Subject: Rail-mounted welding carriage, 300 sets a year

We supply shipyards and tank builders. Their welders still run long fillet and butt seams by hand, and quality drops as they tire. We want a rail-mounted carriage that carries a MIG torch along the seam and weaves it from side to side.

One set-up must cover 1.5 m of seam, on flat or upright steel plate. The plate may not be drilled or tack-welded. Travel speed goes up to 800 mm/min. The weave should reach 35 mm at the wire, and a 10 mm weave should run at 50 cycles a minute. The torch and its hose weigh 3 kg, and torch barrels are 16 to 22 mm across. The welder needs 40 mm of hand adjustment across the seam and 40 mm in height. He also wants to set and read travel speed, weave speed, width and edge dwell.

Stiffeners often stand 600 mm apart. The machine must weld the foot of one, torch at 45 degrees, with the next one behind it. If the power fails on an upright seam, the carriage must stay where it is.

One person rigs it. He must be able to put the carriage on or take it off anywhere along the rail without tools. Please keep the carriage under 12 kg and the whole set under 25 kg.

Our supply box gives 24 V DC, 72 W at most. The wire feeder starts on a closed contact. The torch must be electrically insulated from the carriage. Expect spatter, grinding dust and air at 45 °C.

We aim for a works cost of 1,600 euro a set. Your workshop machines and folds metal in small batches. There is 6,000 euro for tooling in all, and two fitters for assembly.

## Design

**What the upright seam asks**

I allow 10.6 kg for the carriage and 10.8 kg for the track, both to be weighed. With the torch, the drive lifts 13.6 kg, or 133 N, plus hose drag and friction. I rate the pull at 350 N.

With the cross slide right out and the torch at 45 degrees, the torch clamp is 257 mm from the rail's middle. On an upright rail that is 29.4 N × 0.257 m = 7.6 N m, or 81 N on one wheel at each end of the 93 mm wheelbase. I take 150 N a wheel, which also covers the overhang of the slides.

**A track one person can carry**

Six bought switchable magnets of 600 N hold three bridges to the plate. At a friction of 0.15 they resist 540 N of sliding, against 239 N for the loaded set.

The rail is a hollow 6063 extrusion, 42 mm wide, 1,847 mm long and about 3.1 kg. In steel the same section would weigh 9.0 kg and take the set to 28.1 kg, over the limit. The bridges stand 775 mm apart. With a second moment of area of about 50,000 mm⁴, the rail sags 133 × 775³ / (48 × 70,000 × 50,000) = 0.4 mm.

A friction drive at 0.2 would need 665 N on its wheels, and dust would change that. So two steel racks, module 1.75, lie end to end in the rail's groove.

On a rail with open ends an unattended carriage could run off, which is dangerous on an upright seam. So a bar of 25 × 8 mm steel is screwed across each end. It meets two wheels while all four are still on the rail. Even with 700 N, twice the rated pull, on one wheel, the bar bends with less than 60 MPa and the wheel's stud with about 140 MPa.

The magnets could let go as well. On upright plate a safety chain therefore runs from an M8 eye bolt in the upper bar to a fixed point above, hooked in at the tightest link. The eye is made for 1.4 kN. The chain, 1.5 m of 4 mm links with two hooks, belongs to the set and weighs about 0.8 kg; it isn't in the model yet.

**Wheels that let go**

Four grooved brass wheels grip the rail's side ribs. Two sit on a fixed steel block and two on a carrier that slides on 8 mm rods. A screw clamp would be slow, and a spring clamp could yield to the overhung torch. An eccentric shaft with a lever is quick and positive. It moves the carrier 6.4 mm. The wheels overlap the ribs by 5 mm, so 1.4 mm is left to tilt the carriage off. Shut, the eccentric lies 7 degrees past centre, and a ball plunger holds it there.

The pinion shaft runs in the fixed block and the side plate, so opening the clamp never parts the gears. Eccentric studs set the wheels' preload.

**Pulling uphill and staying there**

A spur gear motor would need a brake. A single-start worm of 15 mm pitch diameter and module 1 has a lead angle of 3.8 degrees and holds by itself.

With the worm wheel straight on the pinion shaft, the worm's axis would lie 42 mm above the rail, inside the chassis plate. So the worm stage sits above the plate, and an upright shaft and a pair of mitre gears lead down to the 17-tooth pinion.

The 36 mm gear motor gives 300 rpm and 0.9 N m. Speed is 300 / 27 × 17 × 5.50 = 1,038 mm/min without load. If the worm runs nearly dry, at an estimated 27%, and the mitre gears pass 95%, the pull is 0.9 × 27 × 0.27 × 0.95 / 0.0149 = about 420 N. At the rated pull the worm's thrust is 350 × 14.9 / (13.5 × 0.95) = about 410 N. A shim chosen at assembly puts it on the worm's own bearings and keeps it off the motor's gearbox.

**Swinging the torch**

A straight weaving slide would keep the torch's angle, but its ways would lie beside the arc. A pendulum needs only a shaft in two shielded bearings. With the wire 115 mm from the shaft, 10 degrees each way would give 40 mm. But at the very bottom of the height slide a torch square to the plate has its wire 98 mm from the shaft and would weave 34 mm, 1 mm too little. So the controller allows 11 degrees each way, which gives 44 mm at 115 mm and takes one degree from the centring. The price is that the wire rises 2.1 mm at the edges.

Even with the whole payload at a wire 134 mm out, it asks 30 N × 0.134 m = 4.0 N m. The 28 mm gear motor and a second 27:1 worm give 0.8 × 27 × 0.27 = 5.8 N m nearly dry. Both stages use the same type of bought bronze wheel. The torch hangs 53.5 mm beyond the rear bearing. That bends the 10 mm shaft with 16 MPa there, and with about 27 MPa at the worm wheel's pin hole. The worm's push and torque come on top and change with each swing, so fatigue at that hole has to be worked out.

Phenolic parts insulate the torch twice: a bush on the shaft, and a plate with screw bushes behind the jaws. The jaws' star-shaped seats leave 15.5 mm when shut, and a swing bolt closes them.

**Fitting between the stiffeners**

The torch hangs on one side and the control box on the other. With the cross slide right out, the height slide down and the torch at 45 degrees, a wire 134 mm from the shaft meets the plate 322 mm from the rail's middle. The box ends 187 mm the other way and a socket's hanging cap 202 mm: 524 mm in all. The travel motor lies behind the box. Placed between housing and box, its 129 mm cover would make that 653 mm.

The cross slide is a 22 mm hexagon bar moved by rack and pinion over 50 mm. The torch stands 118 mm along the rail from this bar and twists it with 3.5 N m, which the flats take without a key. The height slide has an M8 screw and 48 mm of stroke. A split collar between them lets the torch lean along the seam.

**Box and cables**

Limits of 1.78 A and 0.64 A on the two motors keep the carriage to 2.6 A, behind a 3 A fuse. The panel has three dials, a push-dial for centre and dwells, three toggles, and windows for five readouts. The stop toggle cuts the travel motor and the feeder's relay at once. The weave stays powered for 3 s longer, so a latching emergency button cuts both motors and the relay together. The panel is full, and on the box's right wall the next stiffener can stand 43 mm off. The button therefore sits in the front wall, beside a narrow rating plate.

Against an end stop the travel motor stalls. If its encoder gives no pulse for 0.5 s, the controller shuts off the motor and the feeder's relay. After that, or once the button is turned free, nothing starts until the start toggle has been to stop.

One 7 mm cable runs from the rear socket over a tilting mast to the oscillator. The torch hose lies in the same mast's clip. A brass shield stands between torch and drive.

**Making 300 sets on a 6,000 euro tooling budget**

A die-casting tool for the gear housing alone would take more than the budget. The budget has to pay for the dies of three simple extrusions: rail, bridge and slide body. Everything else needs no die or mould; jigs and a broach come out of the same budget.

- Chassis and housings are milled from 6061. Each worm's two bearing seats step down from one side, 24 then 22 mm, so one set-up bores both.
- Fixed block, carrier and side plate are milled from C45.
- End stops are sawn from flat steel, drilled and tapped.
- Box and motor cover are 1.5 mm steel, laser-cut, folded and welded.
- Wheels, studs and shafts are turned. The worms are 42CrMo4, hardened and polished.
- Motors, mitre gears, worm wheels, magnets, knobs, sockets, eye bolts, emergency button and safety chain are bought.

**Assembly and service**

Magnets, bridges, racks and end stops go on the rail. On the chassis come the eccentric shaft, gear housing and upright shaft, then the running gear as one group from below. The worm is screwed in through its wheel. Wheels, box, slides, mast and oscillator follow.

To renew the travel's worm wheel, the worm drive, running gear and eccentric shaft come out. The upper mitre gear's pin is then driven into a slot in the chassis. With gear, lid and handle off, the upright shaft lifts out.

**Check against the email**

- Seam length: met, 1,722 mm between the end stops.
- Flat and upright plate, undrilled: magnet hold on rusty or painted plate to be tested, and the chain's catch too, once its force is worked out against the eye's 1.4 kN. Missed for the carriage on upright plate: nothing catches it if the wheel clamp lets go. Before release it needs a self-retracting line, hooked in above. An anchor that clears lever, mast and torch whichever end is up, and the force with which the line catches 13.6 kg, have to be worked out; the line's weight counts toward the 25 kg. The model doesn't have it yet.
- 800 mm/min: 1,038 without load; under load to be tested.
- Weave width: met by calculation, 44 mm with the wire 115 mm from the shaft. At the very bottom of the height slide it is 2 × 98 × sin 11° = 37.4 mm, less 0.08 × 98 / 13.5 = 0.6 mm for the worm's play, so 36.8 mm.
- 50 cycles at 10 mm: 80 by the no-load speed; reversals to be tested.
- 3 kg torch: drives met by calculation, the weave shaft's fatigue strength not shown; worm efficiency and the clamps' grip to be tested. Barrels of 16 to 22 mm: grip to be tested.
- Hand adjustment: met, 50 and 48 mm with the height slide upright.
- Settings and readouts: dials and windows for the readouts are there; the displays and the boards' circuits have yet to be drawn, then tested with the controller's program.
- 600 mm bay: met, 524 mm, or 572 mm with the height slide at its top.
- Holding without power: the lead angle says yes; to be tested with vibration.
- On and off without tools: one lever by layout; tilting off with 1.4 mm of room to be tested.
- Under 12 and 25 kg: estimated at 10.6 and 22.2 with the chain but without the line, to be weighed.
- 24 V, 72 W: met by the current limits, 62 W. Feeder contact: planned as a relay contact on the two-pin socket; the socket is there, the relay still has to go on the board.
- Torch insulation: met by layout; to be tested with spatter on it.
- Spatter, dust and 45 °C: to be tested, the motor drivers first.
- 6,000 euro for tooling: not shown; dies, jigs and broach have to be priced before release.
- 1,600 euro: not costed. The shared worm wheel, bought gears, extrusions and folded box serve it.
- 300 a year: the processes suit it; the fitters' hours are not costed.

The end stops, the stall cut-out and the emergency button are to be tested before release, on an upright rail too.

Two more weak spots stay open. The cross knob moves 45 mm a turn, so 1 mm is only 8 degrees. I have to ask you whether that is fine enough; if not, the knob needs a reduction gear. With the cross bar drawn in more than 5 mm, the collar can meet the shield when it is swivelled. The shield's step must be cut back to clear the collar's sweep, 36 mm from the bar's axis.

design.py (build123d, millimetres) builds the pieces and their assembly, and ends with product, the parts list, where each made piece names the folder of its shop programs. Its other words: bodies: what moves as one, the first standing still; joins: how the copies of a body hold; joints: a tree, each at 0 in the pose drawn; stops: copies that meet at the end of a range; loops: pins that close a linkage; couples: gears, screws, belts and cables; followers: pushed along until they touch; cables: drawn only; order: each copy with the way it comes from, and how far; show: about six seconds of the product at work; along: threaded on before the wire is fixed; carries: the load of its use; yearly: how many are made in a year; spec: the ratings, loads, sizes and flows of such a product; drives: what moves each axis; tools: tool points with their payload. Part 1 of 4:

FILE: design.py
"""Rail-guided welding carriage with a pendulum oscillator, on its magnetic track."""

import math
from functools import cache

from build123d import *


# Threads and standard parts
PITCH = {3: 0.5, 4: 0.7, 5: 0.8, 6: 1, 8: 1.25, 10: 1.5}
CLEAR = {3: 3.4, 4: 4.5, 5: 5.5, 6: 6.6, 8: 9, 10: 11}
HEAD = {3: 5.5, 4: 7, 5: 8.5, 6: 10, 10: 16}
KEY = {3: 2.5, 4: 3, 5: 4, 6: 5, 10: 8}
CROSS_HEAD = 2.1  # of an ISO 7046 screw, in diameters
COUNTERBORE = {3: 6, 4: 8, 5: 9.5, 6: 11}
WASHER = {4: (4.3, 9, 0.8), 5: (5.3, 10, 1), 6: (6.4, 12, 1.6), 8: (8.4, 16, 1.6), 10: (10.5, 20, 2)}  # ISO 7089
BEARING = {608: (8, 22, 12.5), 698: (8, 19, 11.5), 6800: (10, 19, 12.9), 6901: (12, 24, 15.8)}  # bore, outside, inner ring
WIDTH = {608: 7, 698: 6, 6800: 5, 6901: 6}
BEARING_W = WIDTH[6800]
CLINCH = {3: (4.2, 6.3, 1.5), 4: (5.4, 7.9, 2)}  # hole, body, height
TIGHT, EASY = 0.01, 0.02  # press and slip fits
JOURNAL, END_FLOAT = 0.005, 0.15  # oversize of a k5 journal or an m6 pin, and a shaft's play between its bearings
LEAD_IN = 0.5
DOWEL_D, DOWEL_L = 4, 12

# Track: y runs along the rail, and y = 0 is under the drive pinion
MAGNET_W, MAGNET_L, MAGNET_H = 50, 60, 50
MAGNET_X, MAGNET_HOLE_Y, MAGNET_SPARE_X = 48, 23.5, 15
BRIDGE_W, BRIDGE_L, BRIDGE_H, BRIDGE_T, BRIDGE_FOOT = 104, 58, 24, 8, 52
BRIDGE_STEP = 775
BRIDGE_SCREW_Y = 17
RAIL_W, RAIL_H, RAIL_BODY = 42, 29.3, 28
RIB_TIP, RIB_ANGLE = 5, 35
RAIL_ROOM = (22, 7, 21.5)  # width, floor and roof of the hollow
END_STOP, END_STOP_X = (76, 25, 8), 15.5  # a flat bar; its screws sit in the rail's ribs
RACK_MODULE, RACK_TEETH, RACK_SIDE, RACK_SUNK = 1.75, 168, 10, 2
RACK_PITCH = math.pi * RACK_MODULE
RACK_SEAT = 2.8  # under the screws' heads
RACK_L = RACK_TEETH * RACK_PITCH
RAIL_L = 2 * RACK_L  # two racks, butted in the middle of a tooth
RACK_HOLES = [(gap + 0.5) * RACK_PITCH for gap in range(3, RACK_TEETH, 26)]
RACK_SCREWS = [start + y for start in (0, RACK_L) for y in RACK_HOLES]
BRIDGES = [RAIL_L / 2 + k * BRIDGE_STEP for k in (-1, 0, 1)]
RAIL_TOP = MAGNET_H + BRIDGE_H + RAIL_H

# Running gear: heights are above the rail's top
WHEEL_D, WHEEL_H, WHEEL_X, WHEEL_Y = 33, 20, 32.5, 46.5
WHEEL_Z = -(RAIL_H + WHEEL_H) / 2
STUD_THROW, STUD_SHANK, PRELOAD = 0.5, 27, 0.04  # the eccentric studs set the wheels' preload
EAR_W, EAR_Z, EAR_TOP, SCALLOP_R = 19, -3, 10, 12.5
BOSS_D = 12.6  # bears on the inner ring of a 6800
EAR_BOSS_D, STUD_HEAD_D = 14, 13.5  # boss, spacer and head cover the rings' faces, 46 mm2, however the stud is turned
FRAME_W, BLOCK_L = 60, 76
CHASSIS_X, CHASSIS_Z, CHASSIS_T = (-56, 42), 41, 21
BLOCK_SCREW_Y, BLOCK_DOWEL_X = 14, 5.5
CARRIER_X, CARRIER_Z = (-49, 19), (10.5, 40.8)
GEAR_ROOM_W, WELL_X, WELL_FLOORS, WELL_RIM = 36, (-46, -25, -11), (4, 12.5), 29  # the mitre gears' grease well, deep at its left
PINION_ROOM = (-8, 14)
FORK_X, FORK_Y, FORK_TOP, FORK_ROOM = (-5, 13), (18.5, 26), 53, (-13, 14.5)
POCKET_R = 3.2  # corners of the pockets under the chassis
ROD_D, ROD_Y, ROD_Z, ROD_SUNK = 8, 24, 31, 3
SIDE_T, SIDE_Z, SIDE_SCREW_Y = 7, -4, 11
SIDE_SEAT = 5  # depth of the pinion shaft's bearing in the side plate
LEVER_STEM_D, ECCENTRIC_Y, ECCENTRIC_H = 12, (-41, 77), 9
LEVER_BORE, LEVER_SPIGOT, LEVER_PIN = 8, 14, 4
ECCENTRIC_D, CRANK_D, CRANK_THROW, PAST_CENTRE = 14, 7.5, 3.2, 7
CRANK_X = CRANK_THROW * math.cos(math.radians(PAST_CENTRE))
STOP_X, STOP_PIN_Y, STOP_PIN_D, STOP_PIN_L, STOP_L, STOP_SUNK = 18, -33.5, 6, 30, 16, 9
STOP_H = ECCENTRIC_H + STOP_X * math.tan(math.radians(PAST_CENTRE)) + (STOP_PIN_D + DOWEL_D) / 2 / math.cos(math.radians(PAST_CENTRE))
PLUNGER_M, PLUNGER_L, BALL_D, BALL_STROKE = 10, 19, 6, 2
DETENT_X, BALL_OUT = 21, 1.8  # the ball presses the stop pin against its dowel, and lets go at about 30 N on the lever
DETENT_H = (ECCENTRIC_H + DETENT_X * math.tan(math.radians(PAST_CENTRE))
            - math.sqrt(((STOP_PIN_D + BALL_D) / 2) ** 2 - (BALL_D / 2 - BALL_OUT - FRAME_W / 2 - STOP_PIN_Y) ** 2) / math.cos(math.radians(PAST_CENTRE)))
SHIELD_T, SHIELD_Y, SHIELD_Z, SHIELD_STEP = 1.5, (-80, 82), (-58, 41), (-34, 11)
SPACER_D, SPACER_L = 10, 28
SPACERS = [(y, z) for y in (-15, 15) for z in (9, 37)]

# Travel drive: motor, worm, upright shaft, mitre gears, pinion
PINION_TEETH, PINION_X = 17, (-5, 5, 12.5)  # teeth from, to, and the hub's end
PINION_Z = RACK_SIDE - RACK_SUNK - RACK_MODULE + RACK_MODULE * PINION_TEETH / 2
PINION_BORE, PINION_HUB, PINION_PIN_X = 12, 18, 9
PINION_SHOULDERS = (CHASSIS_X[0] - SIDE_SEAT + WIDTH[698], -31, WHEEL_X - EAR_W / 2)  # left bearing, step, right bearing
MITRE_MODULE, MITRE_TEETH, MITRE_FACE = 1.5, 20, 8  # 125 MPa at the root at the rated pull, 195 at the peak
MITRE_BORE, MITRE_HUB, MITRE_BACK, MITRE_PIN = 10, 20, 28, 24
PIN_WAY_L, PIN_WAY_W, PIN_WAY_H = 29, 6.5, 6.5  # from the upright shaft's axis, in the chassis' underside
MITRE_TURN = 180 / MITRE_TEETH
RAIL_Y = -(64.5 - PINION_TEETH * MITRE_TURN / 360) * RACK_PITCH  # the rail's near end, with the pinion in mesh
WORM_MODULE, WORM_D, WORM_L, WORM_WHEEL_TEETH = 1, 15, 22, 27  # both worm stages
WORM_LEAD = math.pi * WORM_MODULE
WORM_CENTRES = (WORM_D + WORM_MODULE * WORM_WHEEL_TEETH) / 2
WORM_WHEEL_D, WORM_WHEEL_FACE, WORM_WHEEL_HUB = 29.6, 10, 18
WORM_WHEEL_PIN, WORM_WHEEL_TOP, WORM_WHEEL_ROOM = 8, 12, 32
TRAVEL_WORM = (-16, 23.5, 20.5)  # far shoulder, near shoulder and set screw, from the wheel's axis
WEAVE_WORM = (-12, *TRAVEL_WORM[1:])
TRAVEL_BACKLASH, WEAVE_BACKLASH, WHEEL_BACKLASH = 0.1, 0.04, 0.04  # of the worms and their wheel; the weave's centres may come 0.1 short
WORM_SHIM = (17, 23.9, 0.5)  # chosen to take up the weave worm's end play
TRAVEL_SHIM = (*WORM_SHIM[:2], END_FLOAT)  # chosen to leave the travel worm 0.05 of end play at most, so that its bearings take the thrust off the motor
HOUSING_X, HOUSING_Y, HOUSING_H, HOUSING_STEP = (-50, 7), (-43, 45), 68, 16
HOUSING_Z = CHASSIS_Z + CHASSIS_T
SHAFT_X, WORM_H = -24, 39
HOUSING_SCREWS = [(x, y) for x in (-44, -25) for y in (-23, 23)]
HOUSING_DOWELS = [(-34.5, -23), (-34.5, 23)]
LOWER_BEARING_H, UPRIGHT_COLLAR_D, GREASE_HOLE_Y = 9, 15, 5
LID_D, LID_T, LID_SCREW_R = 48, 4, 19.5
MOTOR_PLATE, MOTOR_PLATE_T, MOTOR_PLATE_HOLES, MOTOR_SPIGOT = 38, 7, 31, 1.5
MOTOR_SPIGOT_D = BEARING[6901][1] - 0.06
WORM_COVER, WORM_COVER_T, WORM_COVER_HOLES = (42, 41), 1.5, (32, 30)
UPRIGHT_HOLES = [(x, z) for x in (-12, 12) for z in (44, 62.5)]  # from the upright shaft and the housing's foot
CROSS_HOLES = [(x, z) for x in (-17, 23) for z in (5.5, 20.5)]
BOX_HOLES = [(y, z) for y in (-34, -14) for z in (28, 56)]
COVER_HOLES = [(1, 17), (1, 34)]
# Planetary gear motors: diameter, gearbox, can, encoder, boss, boss height, bolt circle, shaft, flat, shaft length
TRAVEL_MOTOR = (36, 33, 57, 14, 22, 2.5, 28, 8, 7, 20)
WEAVE_MOTOR = (28, 33, 38, 12, 16, 2, 22, 6, 5.5, 18)

# Control box: from its left front bottom corner
BOX_AT = (HOUSING_X[1], -118.5, 66)
BOX_W, BOX_D, BOX_H, SHEET, BOX_FLANGE = 180, 120, 74, 1.5, 15
FOAM_T, FOAM_GAP, FOAM_W = 1.5, 1, 6  # the panel's gasket, free and squeezed
PANEL_Z = BOX_H + FOAM_GAP
BACKING_Y, BACKING_Z, BACKING_T = (60, 116), (4, 70), 3  # spreads the box's load over its wall
PANEL_T, OVERLAY_T = 2, 0.5
PANEL_SCREWS = [(x, y) for x in (7.5, BOX_W - 7.5) for y in (7.5, BOX_D - 7.5)]
WINDOW, WINDOWS = (24, 13), [(x, y) for x in (37.5, 72.5) for y in (61.5, 85.5)]
DIGIT_WINDOW, DIGIT_AT = (10, 14), (30, 37)
KEY_CAP, KEY_AT = (16, 15), (52.5, 37)
KNOBS = [(102.5, 86), (102.5, 62), (102.5, 38), (76.5, 38)]  # weave speed, travel speed, width; the last centres, and a push on it steps to the dwells and the delay
TOGGLES = [(151, 91.5), (151, 59.5), (151, 27.5)]  # weld or dry run, direction, start or stop
TOGGLE_TILT, TOGGLE_PIVOT = 13, 7
RATING_PLATE, RATING_AT, RATING_HOLES = (54, 50, 0.8), (31, 29), (47, 42.5)
SOCKET_X, TRIGGER_X, EMERGENCY_X, SOCKET_Z = 159.5, 114, 78, 34
SOCKET_HOLE, SOCKET_PCD, GASKET_T = 22, 32, 1.2  # Weipu WS20, round flange; its 1.5 gasket is squeezed by a fifth
SOCKET_SCREWS = [(SOCKET_PCD / 2 * math.sin(math.radians(a)), SOCKET_PCD / 2 * math.cos(math.radians(a))) for a in (0, 120, 240)]
GROMMET_AT, GROMMET_HOLE, TRAVEL_LEAD_D = (118, 24), 12, 3
COVER_L, COVER_Y, COVER_TAB = 129, (2, 47), (12, 10, 41)
COVER_BOTTOM = HOUSING_STEP - HOUSING_H
BOARD_T, POT_H = 1.6, 10
MAIN_BOARD, MAIN_AT, MAIN_HOLES = (110, 85), (72, 61, 8), (100, 75)
DISPLAY_BOARD, DISPLAY_AT, DISPLAY_HOLES = (100, 80), (66, 62, PANEL_Z - POT_H - BOARD_T), (92, 72)
# JST XH plugs on the main board, no two of one size: ways, x, y, turn
PLUGS = {"supply": (3, 49, -26, 90), "toggles": (8, 49, -7, 90), "weave": (7, 49, 19, 90),
         "trigger": (2, 36, -36, 0), "emergency": (4, 6, 0, 0), "travel": (6, 30, 36, 0), "display": (12, -22, 36, 0)}
TOGGLE_PAIRS = (7.5, 0, -7.5)  # each toggle's two ways, along their plug
DISPLAY_PLUG = (-16, 35)

# Handle and cable mast
UPRIGHT_T, FLAT_T, ARM_T = 5, 4, 3
UPRIGHT_BASE, UPRIGHT_W, UPRIGHT_Z, GRIP_H = 39, 23, (38, 70, 82), 130.5
GRIP_D, GRIP_L, GRIP_TAPER, GRIP_SEAM = 26, 98, 40, 0.6
GRIP_SEAT = 37  # under the bolt's head
MAST_W, MAST_FOOT_Z, MAST_KNEE, MAST_SLOPE, MAST_RUN, MAST_LEAN = 35, 33, 85, 40, 74.5, 6
MAST_PIVOT, MAST_TOP, MAST_CORNER = 56, 81, 7
MAST_X = (UPRIGHT_BASE - MAST_W) / 2
ANGLE_Z, ANGLE_L, ANGLE_SCREW_Y = (-20, 60), 41, 26
ARM_W, ARM_Y, HOSE_Y, WING_Y, VEE = 33, (-12, 157), 121.5, 26, 13  # from the top screw

# Cross slide: from the bar's axis in the plane of its pinion
CROSS_AT = (SHAFT_X, -61, 40.5)
BAR_AF, BAR_X, BAR_END_D, CROSS_TRAVEL = 22, (-91, -74, 64), 20, (-30, 20)
BARREL_D, CROSS_X, CROSS_PLATE, CROSS_PLATE_TOP = 36, (-38, 28), (9, 18), 47.5
KNOB_LEAN = 60  # the knob's stem lies along one flat of the bar
LUG_END, LUG_REACH, LUG_Z = 13, 33, (-14, 18)
LUG_NOTCH = (-20.5, -12.5, 19)  # from, to, floor
LOCK_X, LOCK_REACH, SLIT, SLIT_SAW = -29, 24, 1.5, (63, 20)
CROSS_MODULE, CROSS_TEETH, CROSS_RACK, CROSS_RACK_TEETH = 0.8, 18, (8, 6, 8.5), (19, 18)  # width, height, foot; teeth each side
CROSS_PITCH = math.pi * CROSS_MODULE
CROSS_PINION = CROSS_RACK[2] + CROSS_RACK[1] - CROSS_MODULE + CROSS_MODULE * CROSS_TEETH / 2
CROSS_RACK_HOLES = [-16.5 * CROSS_PITCH, 15.5 * CROSS_PITCH]
BAR_HOLE_X = -69
BUSH_AF, BUSH_HEAD, STEM_D, STEM_TOP = 20, 4, 16, 76
KNOB_D, KNOB_H, KNOB_HUB = 40, 27, 19
KNOB_BORE, KNOB_PIN, PINION_STEM_D = 8, 5, 10
LEVER_L = 63

# Swivel and height slide: from the bar's axis at the slide's back
COLLAR_R, COLLAR_L, COLLAR_FOOT, COLLAR_LUG, COLLAR_SCREW_Y = 18, 21, -23.5, (-27, 12.5), -20
COLLAR_HOLES = [(-11, -17), (11, -17)]
SLIDE_T, SLIDE_W, SLIDE_Z, SLIDE_BACK, SLIDE_WALL = 25, 60, (-54, 38), 5, 10
FLUTE_STEP, FLUTE_W, FLUTE_DEEP = 5, 2, 0.8
TOP_T, BOTTOM_T = 11, 5
SLIDE_SCREWS = [(x, y) for x in (-20.5, -5.5) for y in (-25, 25)]
SCREW_X, SLIDE_ROD_Y, SLIDE_ROD_L, SLIDE_ROD_SUNK, SLIDE_ROD_ROOM = -15, 13, 100, 3, 0.5
THRUST_D, THRUST_H, THREAD_TOP = 12, 3, 18  # the height screw's collar and the end of its thread
NUT_X, NUT_W, NUT_H = (-26, -6), 39, 44
NUT_HOLES = [(y, z) for y in (-7, 7) for z in (-14, 14)]
KNOB_COLLAR = (14, 8)
BRACKET, BRACKET_T, BRACKET_Y = (40, 50), 6, 28

# Oscillator: from the weave shaft's axis in the plane of its worm
WEAVE_AT = (-81.5, BRACKET_Y + 22, -13.5)
CASE_X, CASE_Y, CASE_Z, CASE_R, CASE_COVER_T, DECK_T = (-21.5, 43.5), 22, (-21, 30), 8, 7, 5
CASE_SCREWS = [(x, z) for x in (-15.5, 37.5) for z in (-15, 15)]
BRACKET_HOLES = [(x, z) for x in (20.5, 38.5) for z in (-1, 25)]
FRONT_BEARING_Y, GREASE_SCREW_Z = -21, -14
SLEEVE_D, SLEEVE_BORE, SLEEVE_H, SLEEVE_FLANGE, SLEEVE_RIB = 36, 30, 93, 4, (21, 14)
SLEEVE_EDGE, SLEEVE_DIMPLE = 0.7, 2
LEAD_WAY = (6, 14)  # from the sleeve to the junction box
SLEEVE_HOLES = [(x, y) for x in (-11, 11) for y in (-18.5, 18.5)]
JUNCTION_END, JUNCTION_H, GLAND_X = 2.7, 32, -11
JUNCTION_HOLES = [(x, y) for x in (-17.5, -1.5) for y in (-18, 18)]
CAM_D, CAM_R, CAM_SWEEP, CAM_T = 22, 13.5, 90, 6  # ring, and radius and angle of its lobe
SENSOR_LEAN, SENSOR_GAP, SENSOR_SEAT, SENSOR_SEAT_D = 15, 0.4, 29.5, 12  # the switch points at the shaft, and is sure to 0.8
HOME_ANGLE = 90 - CAM_SWEEP / 2 - SENSOR_LEAN
WEAVE_SWING, CENTRE_SHIFT = 11, 1.5  # degrees each way

# Torch clamp: from the weave shaft, with the torch along -z
WORK_ANGLE = 45
HUB_Y, HUB_R, HUB_BORE, HUB_FACE, HUB_TOP, HUB_EAR, PINCH_Z = (24, 42), 15, 20, 27.5, 29, -8, 21.5
HUB_NOTCH, HUB_HOLES = (16, -4, 12, 6), [(12.5, 6), (16, -9)]
ARM_HOLES = [(33, -8), (33, 22.5)]
TORCH_ARM_T, INSULATOR_T = 6, 3
JAW_Y, JAW_Z, JAW_L, JAW_GAP = (44, 91), -42, 28, 2
JAW_SCREWS = (58, 76)
TORCH_AT, STAR, STAR_INSET, LIP = (5, 68), 18, 2.2, 2  # each jaw has part of two crossed squares; shut they leave 15.5, and grip barrels of 16 to 22
HINGE_AT, HINGE_R, TONGUE, JAW_PIN_D = (-1.5, 49.5), 5.5, 12, 5
EYE_D, EYE_T, BOLT_L = 12, 8, 65  # GB/T 798 swing bolt M6
BOLT_AT, BOLT_TILT, BOLT_SLOT, BOLT_SEAT = (13.5, 86.5), 15, EYE_T + 0.4, 19.5
SPRING_L, WIRE_TIP = 14, -115

UP, DOWN, LEFT, RIGHT, FRONT, REAR = (0, 0, 1), (0, 0, -1), (-1, 0, 0), (1, 0, 0), (0, -1, 0), (0, 1, 0)
ADD, CUT, KEEP = Mode.ADD, Mode.SUBTRACT, Mode.INTERSECT
LEAN, RACK_FLAT = Rot(KNOB_LEAN, 0, 0), Rot(KNOB_LEAN + 90, 0, 0)


# Features


def sin(degrees):
    return math.sin(math.radians(degrees))


def cos(degrees):
    return math.cos(math.radians(degrees))


def tan(degrees):
    return math.tan(math.radians(degrees))


def both(width):
    return -width / 2, width / 2


def corners(width, height):
    return [(u, v) for u in both(width) for v in both(height)]


def ring_of(radius, count, start=0):
    return [(radius * cos(start + 360 * k / count), radius * sin(start + 360 * k / count)) for k in range(count)]


def spots(way, points):
    """Places at the points, with z along way."""
    return [Plane(point, z_dir=way).location for point in points]


def facing(way, *points):
    return Locations(*spots(way, points))


def block(x, y, z, mode=ADD, r=0):
    """A box between limits; r rounds its upright edges."""
    shape = Solid.make_box(x[1] - x[0], y[1] - y[0], z[1] - z[0], Plane((x[0], y[0], z[0])))
    add(shape.fillet(r, shape.edges().filter_by(Axis.Z)) if r else shape, mode=mode)


def rod(d, start, end, mode=ADD):
    add(Solid.make_cylinder(d / 2, end - start, Plane.XY.offset(start)), mode=mode)


def hexagon(flats, start, end, mode=ADD, turn=0):
    outline = Wire.make_polygon([(x, y, start) for x, y in ring_of(flats / 2 / cos(30), 6, turn)])
    add(Solid.extrude(Face(outline), (0, 0, end - start)), mode=mode)


def turned(*profile, mode=ADD):
    """A body of revolution about z through (diameter, z) corners."""
    section = Face(Wire.make_polygon([(d / 2, 0, z) for d, z in profile]))
    add(Solid.revolve(section, 360, Axis.Z), mode=mode)


def hole(*profile):
    turned((0, profile[0][1]), *profile, (0, profile[-1][1]), mode=CUT)


def bore(d, depth, lead=0):
    """A flat-bottomed or through hole below the current places, with a lead-in."""
    hole(*([(d + 2 * lead, 0), (d, -lead)] if lead else [(d, 0)]), (d, -depth))


def drilled(d, depth, point=140):
    turned((0, 0), (d, 0), (d, -depth), (0, -depth - d / 2 / tan(point / 2)), mode=CUT)


def tapped(m, depth, pitches=3):
    """A blind thread, drilled some pitches deeper."""
    rod(m, -depth, 0, CUT)
    drilled(round(m - PITCH[m], 1), depth + pitches * PITCH[m])


def dowel_hole(d, depth):
    """A blind reamed hole, drilled 1 deeper."""
    rod(d, -depth, 0, CUT)
    drilled(round(d - 0.2, 1), depth + 1)


def counterbored(m, depth, sunk):
    hole((COUNTERBORE[m], 0), (COUNTERBORE[m], -sunk), (CLEAR[m], -sunk), (CLEAR[m], -depth))


def countersunk(m, depth, head=2.24):
    """For an ISO 10642 head, unless another size is given in diameters."""
    hole((head * m, 0), (CLEAR[m], (CLEAR[m] - head * m) / 2), (CLEAR[m], -depth))


def seat(bearing, depth, pressed=False):
    """H7 for an outer ring that comes out with its shaft, M7 for one that turns and is pressed against its floor."""
    bore(BEARING[bearing][1] + (-TIGHT if pressed else TIGHT), depth, LEAD_IN if pressed else 0.3)


def rims(builder, *places):
    """The round edges about z at the given (diameter, z)."""
    return [e for e in builder.edges().filter_by(GeomType.CIRCLE) for d, z in places
            if abs(2 * e.radius - d) < 0.03 and (e.arc_center - Vector(0, 0, z)).length < 1e-3]


def outline(*points):
    """A face through (x, y) corners; a third number rounds that corner."""
    face = Face(Wire.make_polygon([p[:2] for p in points]))
    for x, y, r in (p for p in points if len(p) == 3):
        face = face.fillet_2d(r, [face.vertices().sort_by_distance((x, y, 0))[0]])
    return face if face.normal_at().Z > 0 else -face


def bent(t, *middle):
    """The section of a sheet of thickness t whose middle runs through the points, bent at an inside radius of t."""
    ways = [(Vector(b) - Vector(a)).normalized() for a, b in zip(middle, middle[1:])]
    sides = {1: [], -1: []}
    for point, before, after in zip(middle, [ways[0], *ways], [*ways, ways[-1]]):
        across = Vector(0, 0, 1).cross(before + after) / (1 + before.dot(after))
        turn = before.cross(after).Z
        for side, points in sides.items():
            corner = Vector(point) + across * side * t / 2
            points.append((corner.X, corner.Y, t if turn * side > 0 else 2 * t) if abs(turn) > 1e-6 else (corner.X, corner.Y))
    return outline(*sides[1], *reversed(sides[-1]))


def prism(face, axis, start, end, mode=ADD):
    """Extrudes a face drawn in (y, z), (x, z) or (x, y) along "x", "y" or "z"."""
    plane = {"x": Plane.YZ.offset(start), "y": Plane.XZ.offset(-end), "z": Plane.XY.offset(start)}[axis]
    add(Solid.extrude(plane * face, plane.z_dir * (end - start)), mode=mode)


def clip_corners(x, y, size, z, sides=(-1, 1), way=1):
    """Cuts the corners of a strip's end at y by 45 degrees."""
    for side in sides:
        edge = x[side > 0]
        prism(outline((edge, y), (edge - side * size, y), (edge, y - way * size)), "z", *z, CUT)


def flank(module, teeth, backlash):
    """Points (radius, half the tooth's angle) of an involute flank, from the base circle to the tip."""
    pitch = module * teeth / 2
    base, tip = pitch * cos(20), pitch + module
    start = max(base, pitch - 1.25 * module)
    roll = lambda r: math.degrees(math.tan(math.acos(base / r)) - math.acos(base / r))
    half = 90 / teeth - math.degrees(backlash / 2 / pitch) + roll(pitch)
    return [(r, half - roll(r)) for r in (start + (tip - start) * f for f in (0, 0.15, 0.4, 0.7, 1))]


def toothed(module, teeth, backlash):
    """The outline of a 20 degree involute gear, with a tooth on +x."""
    points, root = flank(module, teeth, backlash), module * (teeth / 2 - 1.25)
    at = lambda r, angle: Vector(r * cos(angle), r * sin(angle))
    edges = []
    for middle in (360 * k / teeth for k in range(teeth)):
        for side in (-1, 1):
            edges.append(Edge.make_spline([at(r, middle + side * a) for r, a in points]))
            if points[0][0] > root:
                edges.append(Edge.make_line(at(root, middle + side * points[0][1]), at(points[0][0], middle + side * points[0][1])))
        tip, half = points[-1]
        edges.append(Edge.make_three_point_arc(at(tip, middle - half), at(tip, middle), at(tip, middle + half)))
        edges.append(Edge.make_three_point_arc(at(root, middle + points[0][1]), at(root, middle + 180 / teeth), at(root, middle + 360 / teeth - points[0][1])))
    return Face(Wire(edges))


def rack_outline(module, teeth, height, backlash):
    """A rack from the middle of one tooth to the middle of another, standing on its back."""
    pitch = math.pi * module
    mouth, floor = (pitch / 4 + backlash / 2 + rise * module * tan(20) for rise in (1, -1.25))
    gaps = [((k + 0.5) * pitch + x, y) for k in range(teeth)
            for x, y in ((-mouth, height), (-floor, height - 2.25 * module), (floor, height - 2.25 * module), (mouth, height))]
    return outline((0, 0), (0, height), *gaps, (teeth * pitch, height), (teeth * pitch, 0))


def sleeve(outside, inside, length, edge=0.3):
    with BuildPart() as tube:
        rod(outside, 0, length)
        rod(inside, 0, length, CUT)
        if edge:
            chamfer(rims(tube, (outside, 0), (outside, length)), edge)
    return tube.part


# Track


def rib_half(x):
    """Half the height of the rail's rib at x from its middle."""
    return RIB_TIP / 2 + (RAIL_W / 2 - x) * tan(RIB_ANGLE)


def rail_section():
    wall, middle = RAIL_BODY / 2, RAIL_H / 2
    side = [(wall, 0, 1), (wall, middle - rib_half(wall)), (RAIL_W / 2, middle - RIB_TIP / 2), (RAIL_W / 2, middle + RIB_TIP / 2), (wall, middle + rib_half(wall)),
            (wall, RAIL_H, 1), (RACK_SIDE / 2 + 0.1, RAIL_H), (RACK_SIDE / 2 + 0.1, RAIL_H - RACK_SUNK)]
    width, floor, roof = RAIL_ROOM
    with BuildSketch() as section:
        add(outline(*side, *[(-x, *rest) for x, *rest in reversed(side)]))
        with Locations((0, (floor + roof) / 2)):
            RectangleRounded(width, roof - floor, 2, mode=CUT)
    return section.face()


def make_rail():
    with BuildPart() as rail:
        prism(rail_section(), "y", 0, RAIL_L)
        with facing(UP, *[(0, y, RAIL_H - RACK_SUNK) for y in RACK_SCREWS]):
            bore(3, RAIL_H / 2)
        with facing(DOWN, *[(0, y + side * BRIDGE_SCREW_Y, 0) for y in BRIDGES for side in (-1, 1)]):
            bore(6, RAIL_H / 2)
        with Locations(*spots(FRONT, [(x, 0, RAIL_H / 2) for x in both(2 * END_STOP_X)]), *spots(REAR, [(x, RAIL_L, RAIL_H / 2) for x in both(2 * END_STOP_X)])):
            tapped(5, 14)
    return rail.part


def make_rack():
    with BuildPart() as rack:
        prism(rack_outline(RACK_MODULE, RACK_TEETH, RACK_SIDE, 0.1), "x", *both(RACK_SIDE))
        with facing(UP, *[(0, y, RACK_SIDE) for y in RACK_HOLES]):
            counterbored(3, RACK_SIDE, RACK_SIDE - RACK_SEAT)
    return rack.part


def make_end_stop():
    """z = 0 lies on the rail's end. Two wheels strike its arms, and the eye bolt for the safety chain sits in its middle."""
    width, height, t = END_STOP
    with BuildPart() as stop:
        block(both(width), both(height), (0, t), r=3)
        rod(8, 0, t, CUT)
        with Locations(*[(x, 0) for x in both(2 * END_STOP_X)]):
            rod(CLEAR[5], 0, t, CUT)
    return stop.part


def bridge_section():
    side = [(BRIDGE_W / 2, 0), (BRIDGE_W / 2, BRIDGE_T, 1), (BRIDGE_FOOT / 2, BRIDGE_T, 2), (RAIL_BODY / 2, BRIDGE_H)]
    return outline(*side, *[(-x, *rest) for x, *rest in reversed(side)])


def make_bridge():
    with BuildPart() as bridge:
        prism(bridge_section(), "y", *both(BRIDGE_L))
        with facing(UP, *[(x, y, BRIDGE_T) for x, y in corners(2 * MAGNET_X, 2 * MAGNET_HOLE_Y)]):
            bore(CLEAR[4], BRIDGE_T)
        with facing(DOWN, (0, -BRIDGE_SCREW_Y, 0), (0, BRIDGE_SCREW_Y, 0)):
            counterbored(6, BRIDGE_H, 7)
    return bridge.part


# Chassis


def make_chassis_plate():
    with BuildPart() as plate:
        block(CHASSIS_X, both(FRAME_W), (0, CHASSIS_T))
        with facing(UP, (SHAFT_X, 0, CHASSIS_T)):  # lower bearing of the upright shaft
            seat(6901, CHASSIS_T - LOWER_BEARING_H + END_FLOAT)
            bore(MITRE_HUB + 1, CHASSIS_T)
        with facing(LEFT, (CHASSIS_X[0], 0, PINION_Z + MITRE_PIN - CHASSIS_Z)):  # the mitre gear's pin is driven through here
            bore(4.5, SHAFT_X - CHASSIS_X[0])
        with Locations((SHAFT_X, 0)):  # with the eccentric shaft drawn, the pin is driven out into this slot and the gear comes off
            block((0, PIN_WAY_L), both(PIN_WAY_W), (0, PIN_WAY_H), CUT, r=POCKET_R)
        with facing(FRONT, (DETENT_X, -FRAME_W / 2, DETENT_H)):
            tapped(PLUNGER_M, PLUNGER_L + 2.5)
        with facing(REAR, (0, FRAME_W / 2, ECCENTRIC_H)):
            bore(ECCENTRIC_D, FRAME_W, LEAD_IN)
        with Locations((0, -sum(FORK_Y) / 2), (0, sum(FORK_Y) / 2)):  # room for the forks
            block(FORK_ROOM, both(9.5), (0, 17), CUT, r=POCKET_R)
        with facing(DOWN, *[(x, y, 0) for x, y in HOUSING_SCREWS]):
            counterbored(5, CHASSIS_T, 5.5)
        with facing(UP, *[(WHEEL_X, y, CHASSIS_T) for y in both(2 * BLOCK_SCREW_Y)]):
            counterbored(5, CHASSIS_T, 5.5)
        with facing(UP, *[(x, y, CHASSIS_T) for x, y in HOUSING_DOWELS]):
            dowel_hole(DOWEL_D - TIGHT, DOWEL_L / 2)
        with facing(DOWN, *[(WHEEL_X + x, 0, 0) for x in both(2 * BLOCK_DOWEL_X)]):
            dowel_hole(DOWEL_D - TIGHT, DOWEL_L / 2)
        with facing(FRONT, *[(x, -FRAME_W / 2, STOP_H) for x in both(2 * STOP_X)]):
            dowel_hole(DOWEL_D - 2 * TIGHT, STOP_SUNK)
        with facing(LEFT, *[(CHASSIS_X[0], y, CHASSIS_T / 2) for y in both(2 * SIDE_SCREW_Y)]):
            tapped(5, 11)
    return plate.part


def wheel_ears(x):
    """The bar that carries two wheel studs at x, with a boss under each end."""
    with BuildSketch(Plane.XY.offset(EAR_Z)) as bar:
        SlotCenterPoint((x, 0), (x, WHEEL_Y), EAR_W)
    extrude(bar.sketch, amount=EAR_TOP - EAR_Z)
    with Locations((x, -WHEEL_Y), (x, WHEEL_Y)):
        rod(EAR_BOSS_D, WHEEL_Z + WHEEL_H, EAR_Z)
        rod(8, WHEEL_Z, EAR_TOP, CUT)


def make_fixed_block():
    with BuildPart() as fixed:
        block(both(EAR_W), both(BLOCK_L), (EAR_TOP, CHASSIS_Z))
        with Locations((0, -WHEEL_Y), (0, WHEEL_Y)):
            rod(2 * SCALLOP_R, EAR_TOP, CHASSIS_Z, CUT)
        wheel_ears(0)
        with facing(UP, *[(0, y, CHASSIS_Z) for y in both(2 * BLOCK_SCREW_Y)]):
            tapped(5, 11)
        with facing(UP, *[(x, 0, CHASSIS_Z) for x in both(2 * BLOCK_DOWEL_X)]):
            dowel_hole(DOWEL_D + EASY, DOWEL_L / 2 + 1)
        with facing(LEFT, *[(-EAR_W / 2, y, ROD_Z) for y in both(2 * ROD_Y)]):
            bore(ROD_D, ROD_SUNK, 0.3)
        with facing(RIGHT, *[(EAR_W / 2, y, ROD_Z) for y in both(2 * ROD_Y)]):
            countersunk(4, EAR_W)
        with facing(LEFT, (-EAR_W / 2, 0, PINION_Z)):  # right bearing of the pinion shaft
            seat(698, WIDTH[698] + END_FLOAT)
            bore(15, WIDTH[698] + 1)
    return fixed.part


def make_carrier():
    """Carries the left wheels on two rods, and shuts in the mitre gears. It slides clear of the drive, which stays in mesh; open, it lets the carriage tilt off the rail."""
    (left, right), (well, step, wall), top = CARRIER_X, WELL_X, CARRIER_Z[1]
    slot = CRANK_D / 2 + 0.03
    with BuildPart() as carrier:
        block(CARRIER_X, both(FRAME_W), CARRIER_Z)
        block((left, -WHEEL_X + EAR_W / 2), both(FRAME_W), (EAR_Z, CARRIER_Z[0]))
        wheel_ears(-WHEEL_X)
        for end, floor in zip((step, wall, PINION_ROOM[1]), (*WELL_FLOORS, WELL_RIM)):
            block((well, end), both(GEAR_ROOM_W), (floor, top), CUT, r=8.2)
        block(PINION_ROOM, both(GEAR_ROOM_W), CARRIER_Z, CUT, r=5.2)
        for y in (FORK_Y, (-FORK_Y[1], -FORK_Y[0])):
            block(FORK_X, y, (top, FORK_TOP))
        low = CHASSIS_Z + ECCENTRIC_H - CRANK_THROW - slot - 0.5
        block((CRANK_X - slot, CRANK_X + slot), both(FRAME_W), (low, FORK_TOP), CUT)
        with facing(RIGHT, (right, 0, PINION_Z)):  # narrow gaps round the hubs and the shaft keep grit out
            bore(PINION_HUB + 1, right, LEAD_IN)
            bore(PINION_BORE + 1, right - wall)
        with facing(LEFT, (left, 0, PINION_Z)):
            bore(MITRE_HUB + 1, well - left + 1)
        with facing(RIGHT, *[(right, y, ROD_Z) for y in both(2 * ROD_Y)]):
            bore(ROD_D + 0.03, right - left, 0.3)
    return carrier.part


def make_side_plate():
    with BuildPart() as plate:
        block((-SIDE_T, 0), both(FRAME_W), (SIDE_Z, HOUSING_Z))
        chamfer(plate.edges().filter_by(Axis.Z).group_by(Axis.X)[0], 1)
        with facing(LEFT, *[(-SIDE_T, y, CHASSIS_Z + CHASSIS_T / 2) for y in both(2 * SIDE_SCREW_Y)]):
            countersunk(5, SIDE_T)
        with facing(LEFT, *[(-SIDE_T, y, ROD_Z) for y in both(2 * ROD_Y)]):
            countersunk(4, SIDE_T)
        with facing(RIGHT, *[(0, y, ROD_Z) for y in both(2 * ROD_Y)]):
            bore(ROD_D, ROD_SUNK, 0.3)
        with facing(RIGHT, (0, 0, PINION_Z)):  # left bearing of the pinion shaft, which takes the mitre gear's thrust
            seat(698, SIDE_SEAT)
            bore(15, SIDE_SEAT + 0.5)
            bore(5, SIDE_T)
        with facing(LEFT, *[(-SIDE_T, y, z) for y, z in SPACERS]):
            bore(4, SIDE_T)
    return plate.part


GUIDE_ROD_L = WHEEL_X - EAR_W / 2 - CHASSIS_X[0] + 2 * ROD_SUNK


def make_guide_rod():
    with BuildPart() as guide:
        rod(ROD_D - TIGHT, 0, GUIDE_ROD_L)
        chamfer(guide.edges().filter_by(GeomType.CIRCLE), LEAD_IN)
        with Locations(*spots(DOWN, [(0, 0, 0)]), *spots(UP, [(0, 0, GUIDE_ROD_L)])):
            tapped(4, 10.5)
    return guide.part


def make_wheel():
    root, rim = RAIL_W / 2 + 0.5, WHEEL_X - WHEEL_D / 2
    with BuildPart() as wheel:
        rod(WHEEL_D, 0, WHEEL_H)
        chamfer(rims(wheel, (WHEEL_D, 0), (WHEEL_D, WHEEL_H)), 0.8)
        turned(*[(2 * (WHEEL_X - x), WHEEL_H / 2 + side * (rib_half(x) - PRELOAD)) for x, side in ((rim, -1), (root, -1), (root, 1), (rim, 1))], mode=CUT)
        rod(17, 0, WHEEL_H, CUT)
        with Locations(*spots(DOWN, [(0, 0, 0)]), *spots(UP, [(0, 0, WHEEL_H)])):
            seat(6800, BEARING_W, pressed=True)
    return wheel.part


def make_wheel_spacer():
    return sleeve(STUD_HEAD_D, 10.2, WHEEL_H - 2 * BEARING_W)


def make_wheel_stud():
    """The shank stands off the journal's axis, toward +y."""
    top = WHEEL_H + STUD_SHANK
    with BuildPart() as stud:
        rod(STUD_HEAD_D, -2, 0)
        rod(10, 0, WHEEL_H - 0.3)
        chamfer(rims(stud, (STUD_HEAD_D, -2), (10, WHEEL_H - 0.3)), 0.3)
        with Locations((0, STUD_THROW)):
            turned((0, WHEEL_H - 1), (8 - EASY, WHEEL_H - 1), (8 - EASY, top - 1), (6 - EASY, top), (0, top))
        with facing(UP, (0, STUD_THROW, top)):
            drilled(3, 6)
            hexagon(3.05, -4, 0, CUT)
    return stud.part


def make_eccentric_shaft():
    """Along z, with its two cranks toward +x."""
    (front, rear), journal = ECCENTRIC_Y, ECCENTRIC_D - 0.04
    with BuildPart() as shaft:
        rod(journal, front, FRAME_W / 2)
        rod(LEVER_STEM_D, FRAME_W / 2, rear)
        rod(LEVER_BORE - EASY, rear, rear + LEVER_SPIGOT)
        chamfer(rims(shaft, (journal, front), (journal, FRAME_W / 2), (LEVER_STEM_D, rear), (LEVER_BORE - EASY, rear + LEVER_SPIGOT)), LEAD_IN)
        for middle in both(sum(FORK_Y)):
            rod(ECCENTRIC_D, middle - 4, middle + 4, CUT)
            with Locations((CRANK_THROW, 0)):
                rod(CRANK_D, middle - 4, middle + 4)
        for d, z in ((STOP_PIN_D, STOP_PIN_Y), (3, rear + LEVER_PIN)):
            with facing(RIGHT, (ECCENTRIC_D / 2, 0, z)):
                bore(d, ECCENTRIC_D)
    return shaft.part


def make_shield():
    (front, rear), (bottom, top), (step_y, step_z) = SHIELD_Y, SHIELD_Z, SHIELD_STEP
    with BuildPart() as shield:
        prism(outline((front, bottom, 10), (rear, bottom, 10), (rear, top, 15), (step_y, top, 5), (step_y, step_z, 5), (front, step_z, 10)), "z", 0, SHIELD_T)
        with facing(UP, *[(y, z, SHIELD_T) for y, z in SPACERS]):
            bore(CLEAR[4], SHIELD_T)
    return shield.part


def make_shield_spacer():
    return sleeve(SPACER_D, CLEAR[4], SPACER_L)


# Travel drive


def make_gear_housing():
    left, right = HOUSING_X
    far, near, _ = TRAVEL_WORM
    with BuildPart() as housing:
        block(HOUSING_X, HOUSING_Y, (0, HOUSING_H))
        block(HOUSING_X, (FRAME_W / 2, HOUSING_Y[1]), (0, HOUSING_STEP), CUT)
        with facing(UP, (SHAFT_X, 0, HOUSING_H)):
            bore(LID_D + 0.4, LID_T)
            bore(BEARING[6901][1] + 1, HOUSING_H)
        with facing(UP, (SHAFT_X, 0, HOUSING_H - LID_T)):
            bore(WORM_WHEEL_ROOM, 40, LEAD_IN)
        with facing(UP, *[(SHAFT_X + x, y, HOUSING_H - LID_T) for x, y in ring_of(LID_SCREW_R, 4)]):
            tapped(3, 7)
        with facing(RIGHT, (right, WORM_CENTRES, WORM_H)):  # the worm's bore and its two seats
            seat(6901, right - SHAFT_X - near + END_FLOAT)
            seat(608, right - SHAFT_X - far + WIDTH[608])
            bore(17, right - left)
        with facing(LEFT, (left, GREASE_HOLE_Y, WORM_H)):  # the wheel is greased here, under the cover
            bore(5, SHAFT_X - left)
        with facing(RIGHT, *[(right, WORM_CENTRES + y, WORM_H + z) for y, z in corners(MOTOR_PLATE_HOLES, MOTOR_PLATE_HOLES)]):
            tapped(4, 6)
        with facing(RIGHT, *[(right, y, z) for y, z in BOX_HOLES]):
            tapped(5, 9.5)
        with facing(LEFT, *[(left, WORM_CENTRES + y, WORM_H + z) for y, z in corners(*WORM_COVER_HOLES)]):
            tapped(4, 7)
        for way, y in zip((FRONT, REAR), HOUSING_Y):
            with facing(way, *[(SHAFT_X + x, y, z) for x, z in UPRIGHT_HOLES]):
                tapped(5, 9)
        with facing(FRONT, *[(SHAFT_X + x, HOUSING_Y[0], z) for x, z in CROSS_HOLES]):
            tapped(4, 8)
        with facing(UP, *[(x, y, HOUSING_H) for x, y in COVER_HOLES]):
            tapped(4, 8)
        with facing(DOWN, *[(x, y, 0) for x, y in HOUSING_SCREWS]):
            tapped(5, 10.5)
        with facing(DOWN, *[(x, y, 0) for x, y in HOUSING_DOWELS]):
            dowel_hole(DOWEL_D + EASY, DOWEL_L / 2 + 1)
    return housing.part


def make_lid():
    """Its top is at z = 0; the spigot holds the upright shaft's upper bearing."""
    foot = WORM_H + WORM_WHEEL_TOP - HOUSING_H
    with BuildPart() as lid:
        rod(LID_D, -LID_T, 0)
        rod(WORM_WHEEL_ROOM - EASY, foot, -LID_T)
        chamfer(rims(lid, (LID_D, 0), (WORM_WHEEL_ROOM - EASY, foot)), 0.4)
        with facing(DOWN, (0, 0, foot)):
            seat(6800, BEARING_W + END_FLOAT)
            bore(16, BEARING_W + 4)
        with PolarLocations(LID_SCREW_R, 4):
            countersunk(3, LID_T, CROSS_HEAD)
    return lid.part


def make_motor_plate():
    """Lies on the housing at z = 0, with the motor on top."""
    boss, boss_h, circle = TRAVEL_MOTOR[4:7]
    with BuildPart() as plate:
        block(both(MOTOR_PLATE), both(MOTOR_PLATE), (0, MOTOR_PLATE_T), r=2)
        rod(MOTOR_SPIGOT_D, END_FLOAT - MOTOR_SPIGOT, 0)
        rod(19, -MOTOR_SPIGOT, MOTOR_PLATE_T, CUT)
        with facing(UP, (0, 0, MOTOR_PLATE_T)):
            bore(boss + 0.05, boss_h + 0.2, 0.3)
        with facing(DOWN, *[(x, y, -MOTOR_SPIGOT) for x, y in ring_of(circle / 2, 4, 45)]):
            counterbored(3, MOTOR_SPIGOT + MOTOR_PLATE_T, MOTOR_SPIGOT + 3.2)
        with facing(UP, *[(x, y, MOTOR_PLATE_T) for x, y in corners(MOTOR_PLATE_HOLES, MOTOR_PLATE_HOLES)]):
            bore(CLEAR[4], MOTOR_PLATE_T)
    return plate.part


def make_worm_cover():
    with BuildPart() as cover:
        block(both(WORM_COVER[0]), both(WORM_COVER[1]), (0, WORM_COVER_T), r=2)
        with facing(UP, *[(x, y, WORM_COVER_T) for x, y in corners(*WORM_COVER_HOLES)]):
            bore(CLEAR[4], WORM_COVER_T)
    return cover.part


WORM_NECK = 12


def worm_gap(d, backlash):
    return WORM_LEAD / 2 + backlash + (d - WORM_D) * tan(20)


def worm(stations, motor, backlash):
    """A right-hand single-start worm along z, bored for the motor's shaft; the groove is centred on +x at z = 0.
    Its tip slides into a 608."""
    far, near, screw = stations
    tip, root = WORM_D + 2 * WORM_MODULE, WORM_D - 2.5 * WORM_MODULE
    far_d, (near_d, _, near_ring) = BEARING[608][0], BEARING[6901]
    start, end, hub = far - WIDTH[608] + 0.2, near + WIDTH[6901] - 0.2, round(near_ring - 0.4, 1)
    with BuildPart() as shaft:
        turned((0, -WORM_L / 2), (WORM_NECK, -WORM_L / 2), (tip, 1.5 - WORM_L / 2), (tip, WORM_L / 2 - 1.5), (WORM_NECK, WORM_L / 2), (0, WORM_L / 2))
        groove = Face(Wire.make_polygon([(d / 2, 0, side * worm_gap(d, backlash) / 2) for d, side in ((root, -1), (tip + 0.4, -1), (tip + 0.4, 1), (root, 1))]))
        one_turn = Solid.sweep(groove, Wire([Edge.make_helix(WORM_LEAD, WORM_LEAD, WORM_D / 2)]), is_frenet=True)
        for k in range(-4, 4):
            add(Pos(0, 0, k * WORM_LEAD) * one_turn, mode=CUT)
        rod(far_d - JOURNAL, start, far)
        rod(WORM_NECK, far, -WORM_L / 2)
        rod(WORM_NECK, WORM_L / 2, screw - 4)
        rod(hub, screw - 4, near)
        rod(near_d + JOURNAL, near, end)
        chamfer(rims(shaft, (far_d, start), (near_d, end)), 0.4)
        with facing(UP, (0, 0, end)):
            dowel_hole(motor[7] + EASY, 13)
        with facing(RIGHT, (hub / 2, 0, screw)):
            bore(4, hub / 2)
    return shaft.part


def make_travel_worm():
    return worm(TRAVEL_WORM, TRAVEL_MOTOR, TRAVEL_BACKLASH)


def worm_wheel_gap(z):
    """The gap about +y that the worm's section at height z rolls out of its wheel."""
    pitch = WORM_MODULE * WORM_WHEEL_TEETH / 2
    root = WORM_CENTRES - math.sqrt((WORM_D / 2 + 1.25 * WORM_MODULE) ** 2 - z ** 2)
    flanks = []
    for side in (-1, 1):
        rack = lambda y: (side * (WORM_LEAD - worm_gap(2 * math.hypot(z, WORM_CENTRES - y), -WHEEL_BACKLASH)) / 2 - WORM_LEAD * math.atan2(z, WORM_CENTRES - y) / math.tau)
        touch = lambda y: (pitch - y) * 0.002 / (rack(y + 0.001) - rack(y - 0.001))
        heights = [root + (WORM_WHEEL_D / 2 - root) * k / 4 for k in range(5)]
        flanks.append([Vector(touch(y), y).rotate(Axis.Z, math.degrees((touch(y) - rack(y)) / pitch)) for y in heights])
    feet = [points[0].normalized() * (root - 0.05) for points in flanks]
    lines = [(flanks[0][0], feet[0]), feet, (feet[1], flanks[1][0]), (flanks[1][-1], flanks[0][-1])]
    return Pos(0, 0, z) * Wire([*[Edge.make_spline(points, parameters=range(5)) for points in flanks], *[Edge.make_line(*ends) for ends in lines]])


def make_worm_wheel():
    """Throated, so that it bears on the worm along lines: about 350 MPa at the rated torque. The middle of its teeth is at z = 0; travel and weave share it."""
    half, throat = WORM_WHEEL_FACE / 2, WORM_D / 2 - WORM_MODULE
    gap = Solid.make_loft([worm_wheel_gap((half + 0.1) * k / 3) for k in range(-3, 4)])
    with BuildPart() as wheel:
        rod(WORM_WHEEL_D, -half, half)
        Torus(WORM_CENTRES, throat, mode=CUT)
        with PolarLocations(0, WORM_WHEEL_TEETH, 180 / WORM_WHEEL_TEETH - 90):
            add(gap, mode=CUT)
        rod(WORM_WHEEL_HUB, half, WORM_WHEEL_TOP - 1)
        rod(BOSS_D, WORM_WHEEL_TOP - 1, WORM_WHEEL_TOP)
        rod(10 + EASY, -half, WORM_WHEEL_TOP, CUT)
        chamfer(rims(wheel, (10 + EASY, -half), (WORM_WHEEL_HUB, WORM_WHEEL_TOP - 1)), 0.4)
        with facing(RIGHT, (WORM_WHEEL_HUB / 2, 0, WORM_WHEEL_PIN)):
            bore(3, WORM_WHEEL_HUB)
    return wheel.part

def make_upright_shaft():
    """z = 0 is the middle of the worm wheel."""
    apex, collar = PINION_Z - HOUSING_Z - WORM_H, LOWER_BEARING_H + WIDTH[6901] - CHASSIS_T - WORM_H
    top, foot, journal = WORM_WHEEL_TOP + BEARING_W - 0.2, apex + 11, BEARING[6901][0]
    with BuildPart() as shaft:
        rod(MITRE_BORE, foot, apex + MITRE_BACK)
        rod(journal + JOURNAL, apex + MITRE_BACK, collar)
        rod(UPRIGHT_COLLAR_D, collar, -WORM_WHEEL_FACE / 2)
        rod(10 + JOURNAL, -WORM_WHEEL_FACE / 2, top)
        chamfer(rims(shaft, (MITRE_BORE, foot), (journal, apex + MITRE_BACK), (10, top)), 0.4)
        with facing(RIGHT, (journal / 2, 0, WORM_WHEEL_PIN), (journal / 2, 0, apex + MITRE_PIN)):
            bore(3, journal)
    return shaft.part


def make_pinion_shaft():
    """Along z, which is the carriage's x; it runs between the side plate and the fixed block."""
    (left, step, right), journal = PINION_SHOULDERS, BEARING[698][0]
    start, end = left - WIDTH[698] + 0.2, right + WIDTH[698] - 0.2
    with BuildPart() as shaft:
        rod(journal + JOURNAL, start, end)
        rod(MITRE_BORE, left, step)
        rod(PINION_BORE, step, right)
        chamfer(rims(shaft, (journal, start), (journal, end), (PINION_BORE, step), (PINION_BORE, right)), 0.4)
        with facing(RIGHT, *[(PINION_BORE / 2, 0, z) for z in (PINION_PIN_X, SHAFT_X - MITRE_PIN)]):
            bore(3, PINION_BORE)
    return shaft.part


def make_pinion():
    start, face, end = PINION_X
    with BuildPart() as pinion:
        prism(toothed(RACK_MODULE, PINION_TEETH, 0.1), "z", start, face)
        rod(PINION_HUB, face, end)
        rod(PINION_BORE + EASY, start, end, CUT)
        chamfer(rims(pinion, (PINION_HUB, end), (PINION_BORE + EASY, end)), 0.4)
        with facing(RIGHT, (PINION_HUB / 2, 0, PINION_PIN_X)):
            bore(3, PINION_HUB)
    return pinion.part


# Control box


def panel_openings(t):
    """What the panel and its overlay share."""
    with Locations(*WINDOWS):
        block(both(WINDOW[0] + 0.4), both(WINDOW[1] + 0.4), (0, t), CUT, r=1.2)
    with Locations(DIGIT_AT):
        block(both(DIGIT_WINDOW[0] + 0.4), both(DIGIT_WINDOW[1] + 0.4), (0, t), CUT, r=1.2)
    with Locations(KEY_AT):
        block(both(KEY_CAP[0] + 0.6), both(KEY_CAP[1] + 0.6), (0, t), CUT, r=2.3)
    for d, places in ((CLEAR[4], PANEL_SCREWS), (7.3, KNOBS), (12.2, TOGGLES)):
        with Locations(*places):
            rod(d, 0, t, CUT)


def make_box():
    """Floor, side walls and the flanges for the panel."""
    t, mid = SHEET, SHEET / 2
    with BuildPart() as box:
        prism(bent(t, (BOX_FLANGE, BOX_H - mid), (mid, BOX_H - mid), (mid, mid), (BOX_W - mid, mid), (BOX_W - mid, BOX_H - mid), (BOX_W - BOX_FLANGE, BOX_H - mid)), "y", 0, BOX_D)
        with facing(UP, *[(x, y, BOX_H) for x, y in PANEL_SCREWS]):
            bore(CLINCH[4][0], t)
        with facing(UP, *[(MAIN_AT[0] + x, MAIN_AT[1] + y, t) for x, y in corners(*MAIN_HOLES)]):
            bore(CLINCH[3][0], t)  # for the standoffs
        with facing(LEFT, *[(0, y - BOX_AT[1], z + HOUSING_Z - BOX_AT[2]) for y, z in BOX_HOLES]):
            bore(CLEAR[5], t)
    return box.part


def box_wall():
    """Drawn flat, with its large socket. It is welded into the box all round, and the seam is ground flush."""
    t = SHEET
    side = [(t, t, t), (t, BOX_H - t, t), (BOX_FLANGE, BOX_H - t), (BOX_FLANGE, BOX_H)]
    prism(outline(*side, *[(BOX_W - x, *rest) for x, *rest in reversed(side)]), "z", 0, t)
    with Locations((SOCKET_X, SOCKET_Z)):
        rod(SOCKET_HOLE, 0, t, CUT)
        with Locations(*SOCKET_SCREWS):
            rod(CLINCH[3][0], 0, t, CUT)


def make_box_front():
    with BuildPart() as wall:
        box_wall()
        with Locations((TRIGGER_X, SOCKET_Z)):
            rod(16.2, 0, SHEET, CUT)  # GX16
        with Locations((EMERGENCY_X, SOCKET_Z)):
            rod(22.3, 0, SHEET, CUT)
        with Locations(RATING_AT), Locations(*corners(*RATING_HOLES)):
            rod(CLINCH[3][0], 0, SHEET, CUT)
    return wall.part


def make_box_rear():
    with BuildPart() as wall:
        box_wall()
        with Locations(GROMMET_AT):
            rod(GROMMET_HOLE, 0, SHEET, CUT)
    return wall.part


def make_panel_gasket():
    """Stuck under the panel."""
    with BuildPart() as gasket:
        block((0, BOX_W), (0, BOX_D), (0, FOAM_T), r=3)
        block((BOX_FLANGE - 2, BOX_W - BOX_FLANGE + 2), (FOAM_W, BOX_D - FOAM_W), (0, FOAM_T), CUT, r=3)
        with Locations(*PANEL_SCREWS):
            rod(CLEAR[4], 0, FOAM_T, CUT)
    return gasket.part


def make_backing_plate():
    """Drawn flat, with x along the box's depth."""
    with BuildPart() as plate:
        block(BACKING_Y, BACKING_Z, (0, BACKING_T), r=3)
        with Locations(*[(y - BOX_AT[1], z + HOUSING_Z - BOX_AT[2]) for y, z in BOX_HOLES]):
            rod(CLEAR[5], 0, BACKING_T, CUT)
    return plate.part


def make_panel():
    with BuildPart() as panel:
        block((0, BOX_W), (0, BOX_D), (0, PANEL_T), r=3)
        panel_openings(PANEL_T)
        with Locations(*[(DISPLAY_AT[0] + x, DISPLAY_AT[1] + y) for x, y in corners(*DISPLAY_HOLES)]):
            rod(CLINCH[3][0], 0, PANEL_T, CUT)  # for the standoffs
    return panel.part


def make_overlay():
    with BuildPart() as overlay:
        block((0.5, BOX_W - 0.5), (0.5, BOX_D - 0.5), (0, OVERLAY_T), r=3)
        panel_openings(OVERLAY_T)
    return overlay.part


def pane(width, height):
    with BuildPart() as window:
        block(both(width), both(height), (0, PANEL_T + OVERLAY_T), r=1)
    return window.part


def make_window():
    return pane(*WINDOW)


def make_digit_window():
    return pane(*DIGIT_WINDOW)


def make_rating_plate():
    width, height, t = RATING_PLATE
    with BuildPart() as plate:
        block(both(width), both(height), (0, t), r=2)
        with Locations(*corners(*RATING_HOLES)):
            rod(CLEAR[3], 0, t, CUT)
    return plate.part


def make_motor_cover():
    """Its tab lies on the gear housing's top at z = 0; x = 0 is the housing's right face."""
    t, mid = SHEET, SHEET / 2
    (front, rear), (reach, *tab_y) = COVER_Y, COVER_TAB
    with BuildPart() as cover:
        prism(bent(t, (front, mid), (rear - mid, mid), (rear - mid, COVER_BOTTOM + mid), (front, COVER_BOTTOM + mid)), "x", 0, COVER_L)
        prism(outline((0, front), (0, tab_y[1]), (-reach, tab_y[1], 5), (-reach, tab_y[0], 5), (-1, tab_y[0]), (-1, front)), "z", 0, t)
        with Locations(*[(x - HOUSING_X[1], y) for x, y in COVER_HOLES]):
            rod(CLEAR[4], 0, t, CUT)
    return cover.part


def make_cover_end():
    """Drawn flat; it is welded into the motor cover."""
    t, (front, rear) = SHEET, COVER_Y
    with BuildPart() as end:
        prism(outline((front, 0), (rear - t, 0, t), (rear - t, COVER_BOTTOM + t, t), (front, COVER_BOTTOM + t)), "z", 0, t)
    return end.part


def bare_board(size, holes):
    block(both(size[0]), both(size[1]), (0, BOARD_T), r=2)
    with Locations(*corners(*holes)):
        rod(3.2, 0, BOARD_T, CUT)


def make_main_board():
    with BuildPart() as board:
        bare_board(MAIN_BOARD, MAIN_HOLES)
    return board.part


POT_PINS, POT_LUGS = [(-2.5, -7.5), (0, -7.5), (2.5, -7.5)], [(-4.8, 0), (4.8, 0)]
ENCODER_PINS, ENCODER_LUGS, ENCODER_H = [*POT_PINS, (-2.5, 7), (2.5, 7)], [(-5.6, 0), (5.6, 0)], 6.5  # EC11
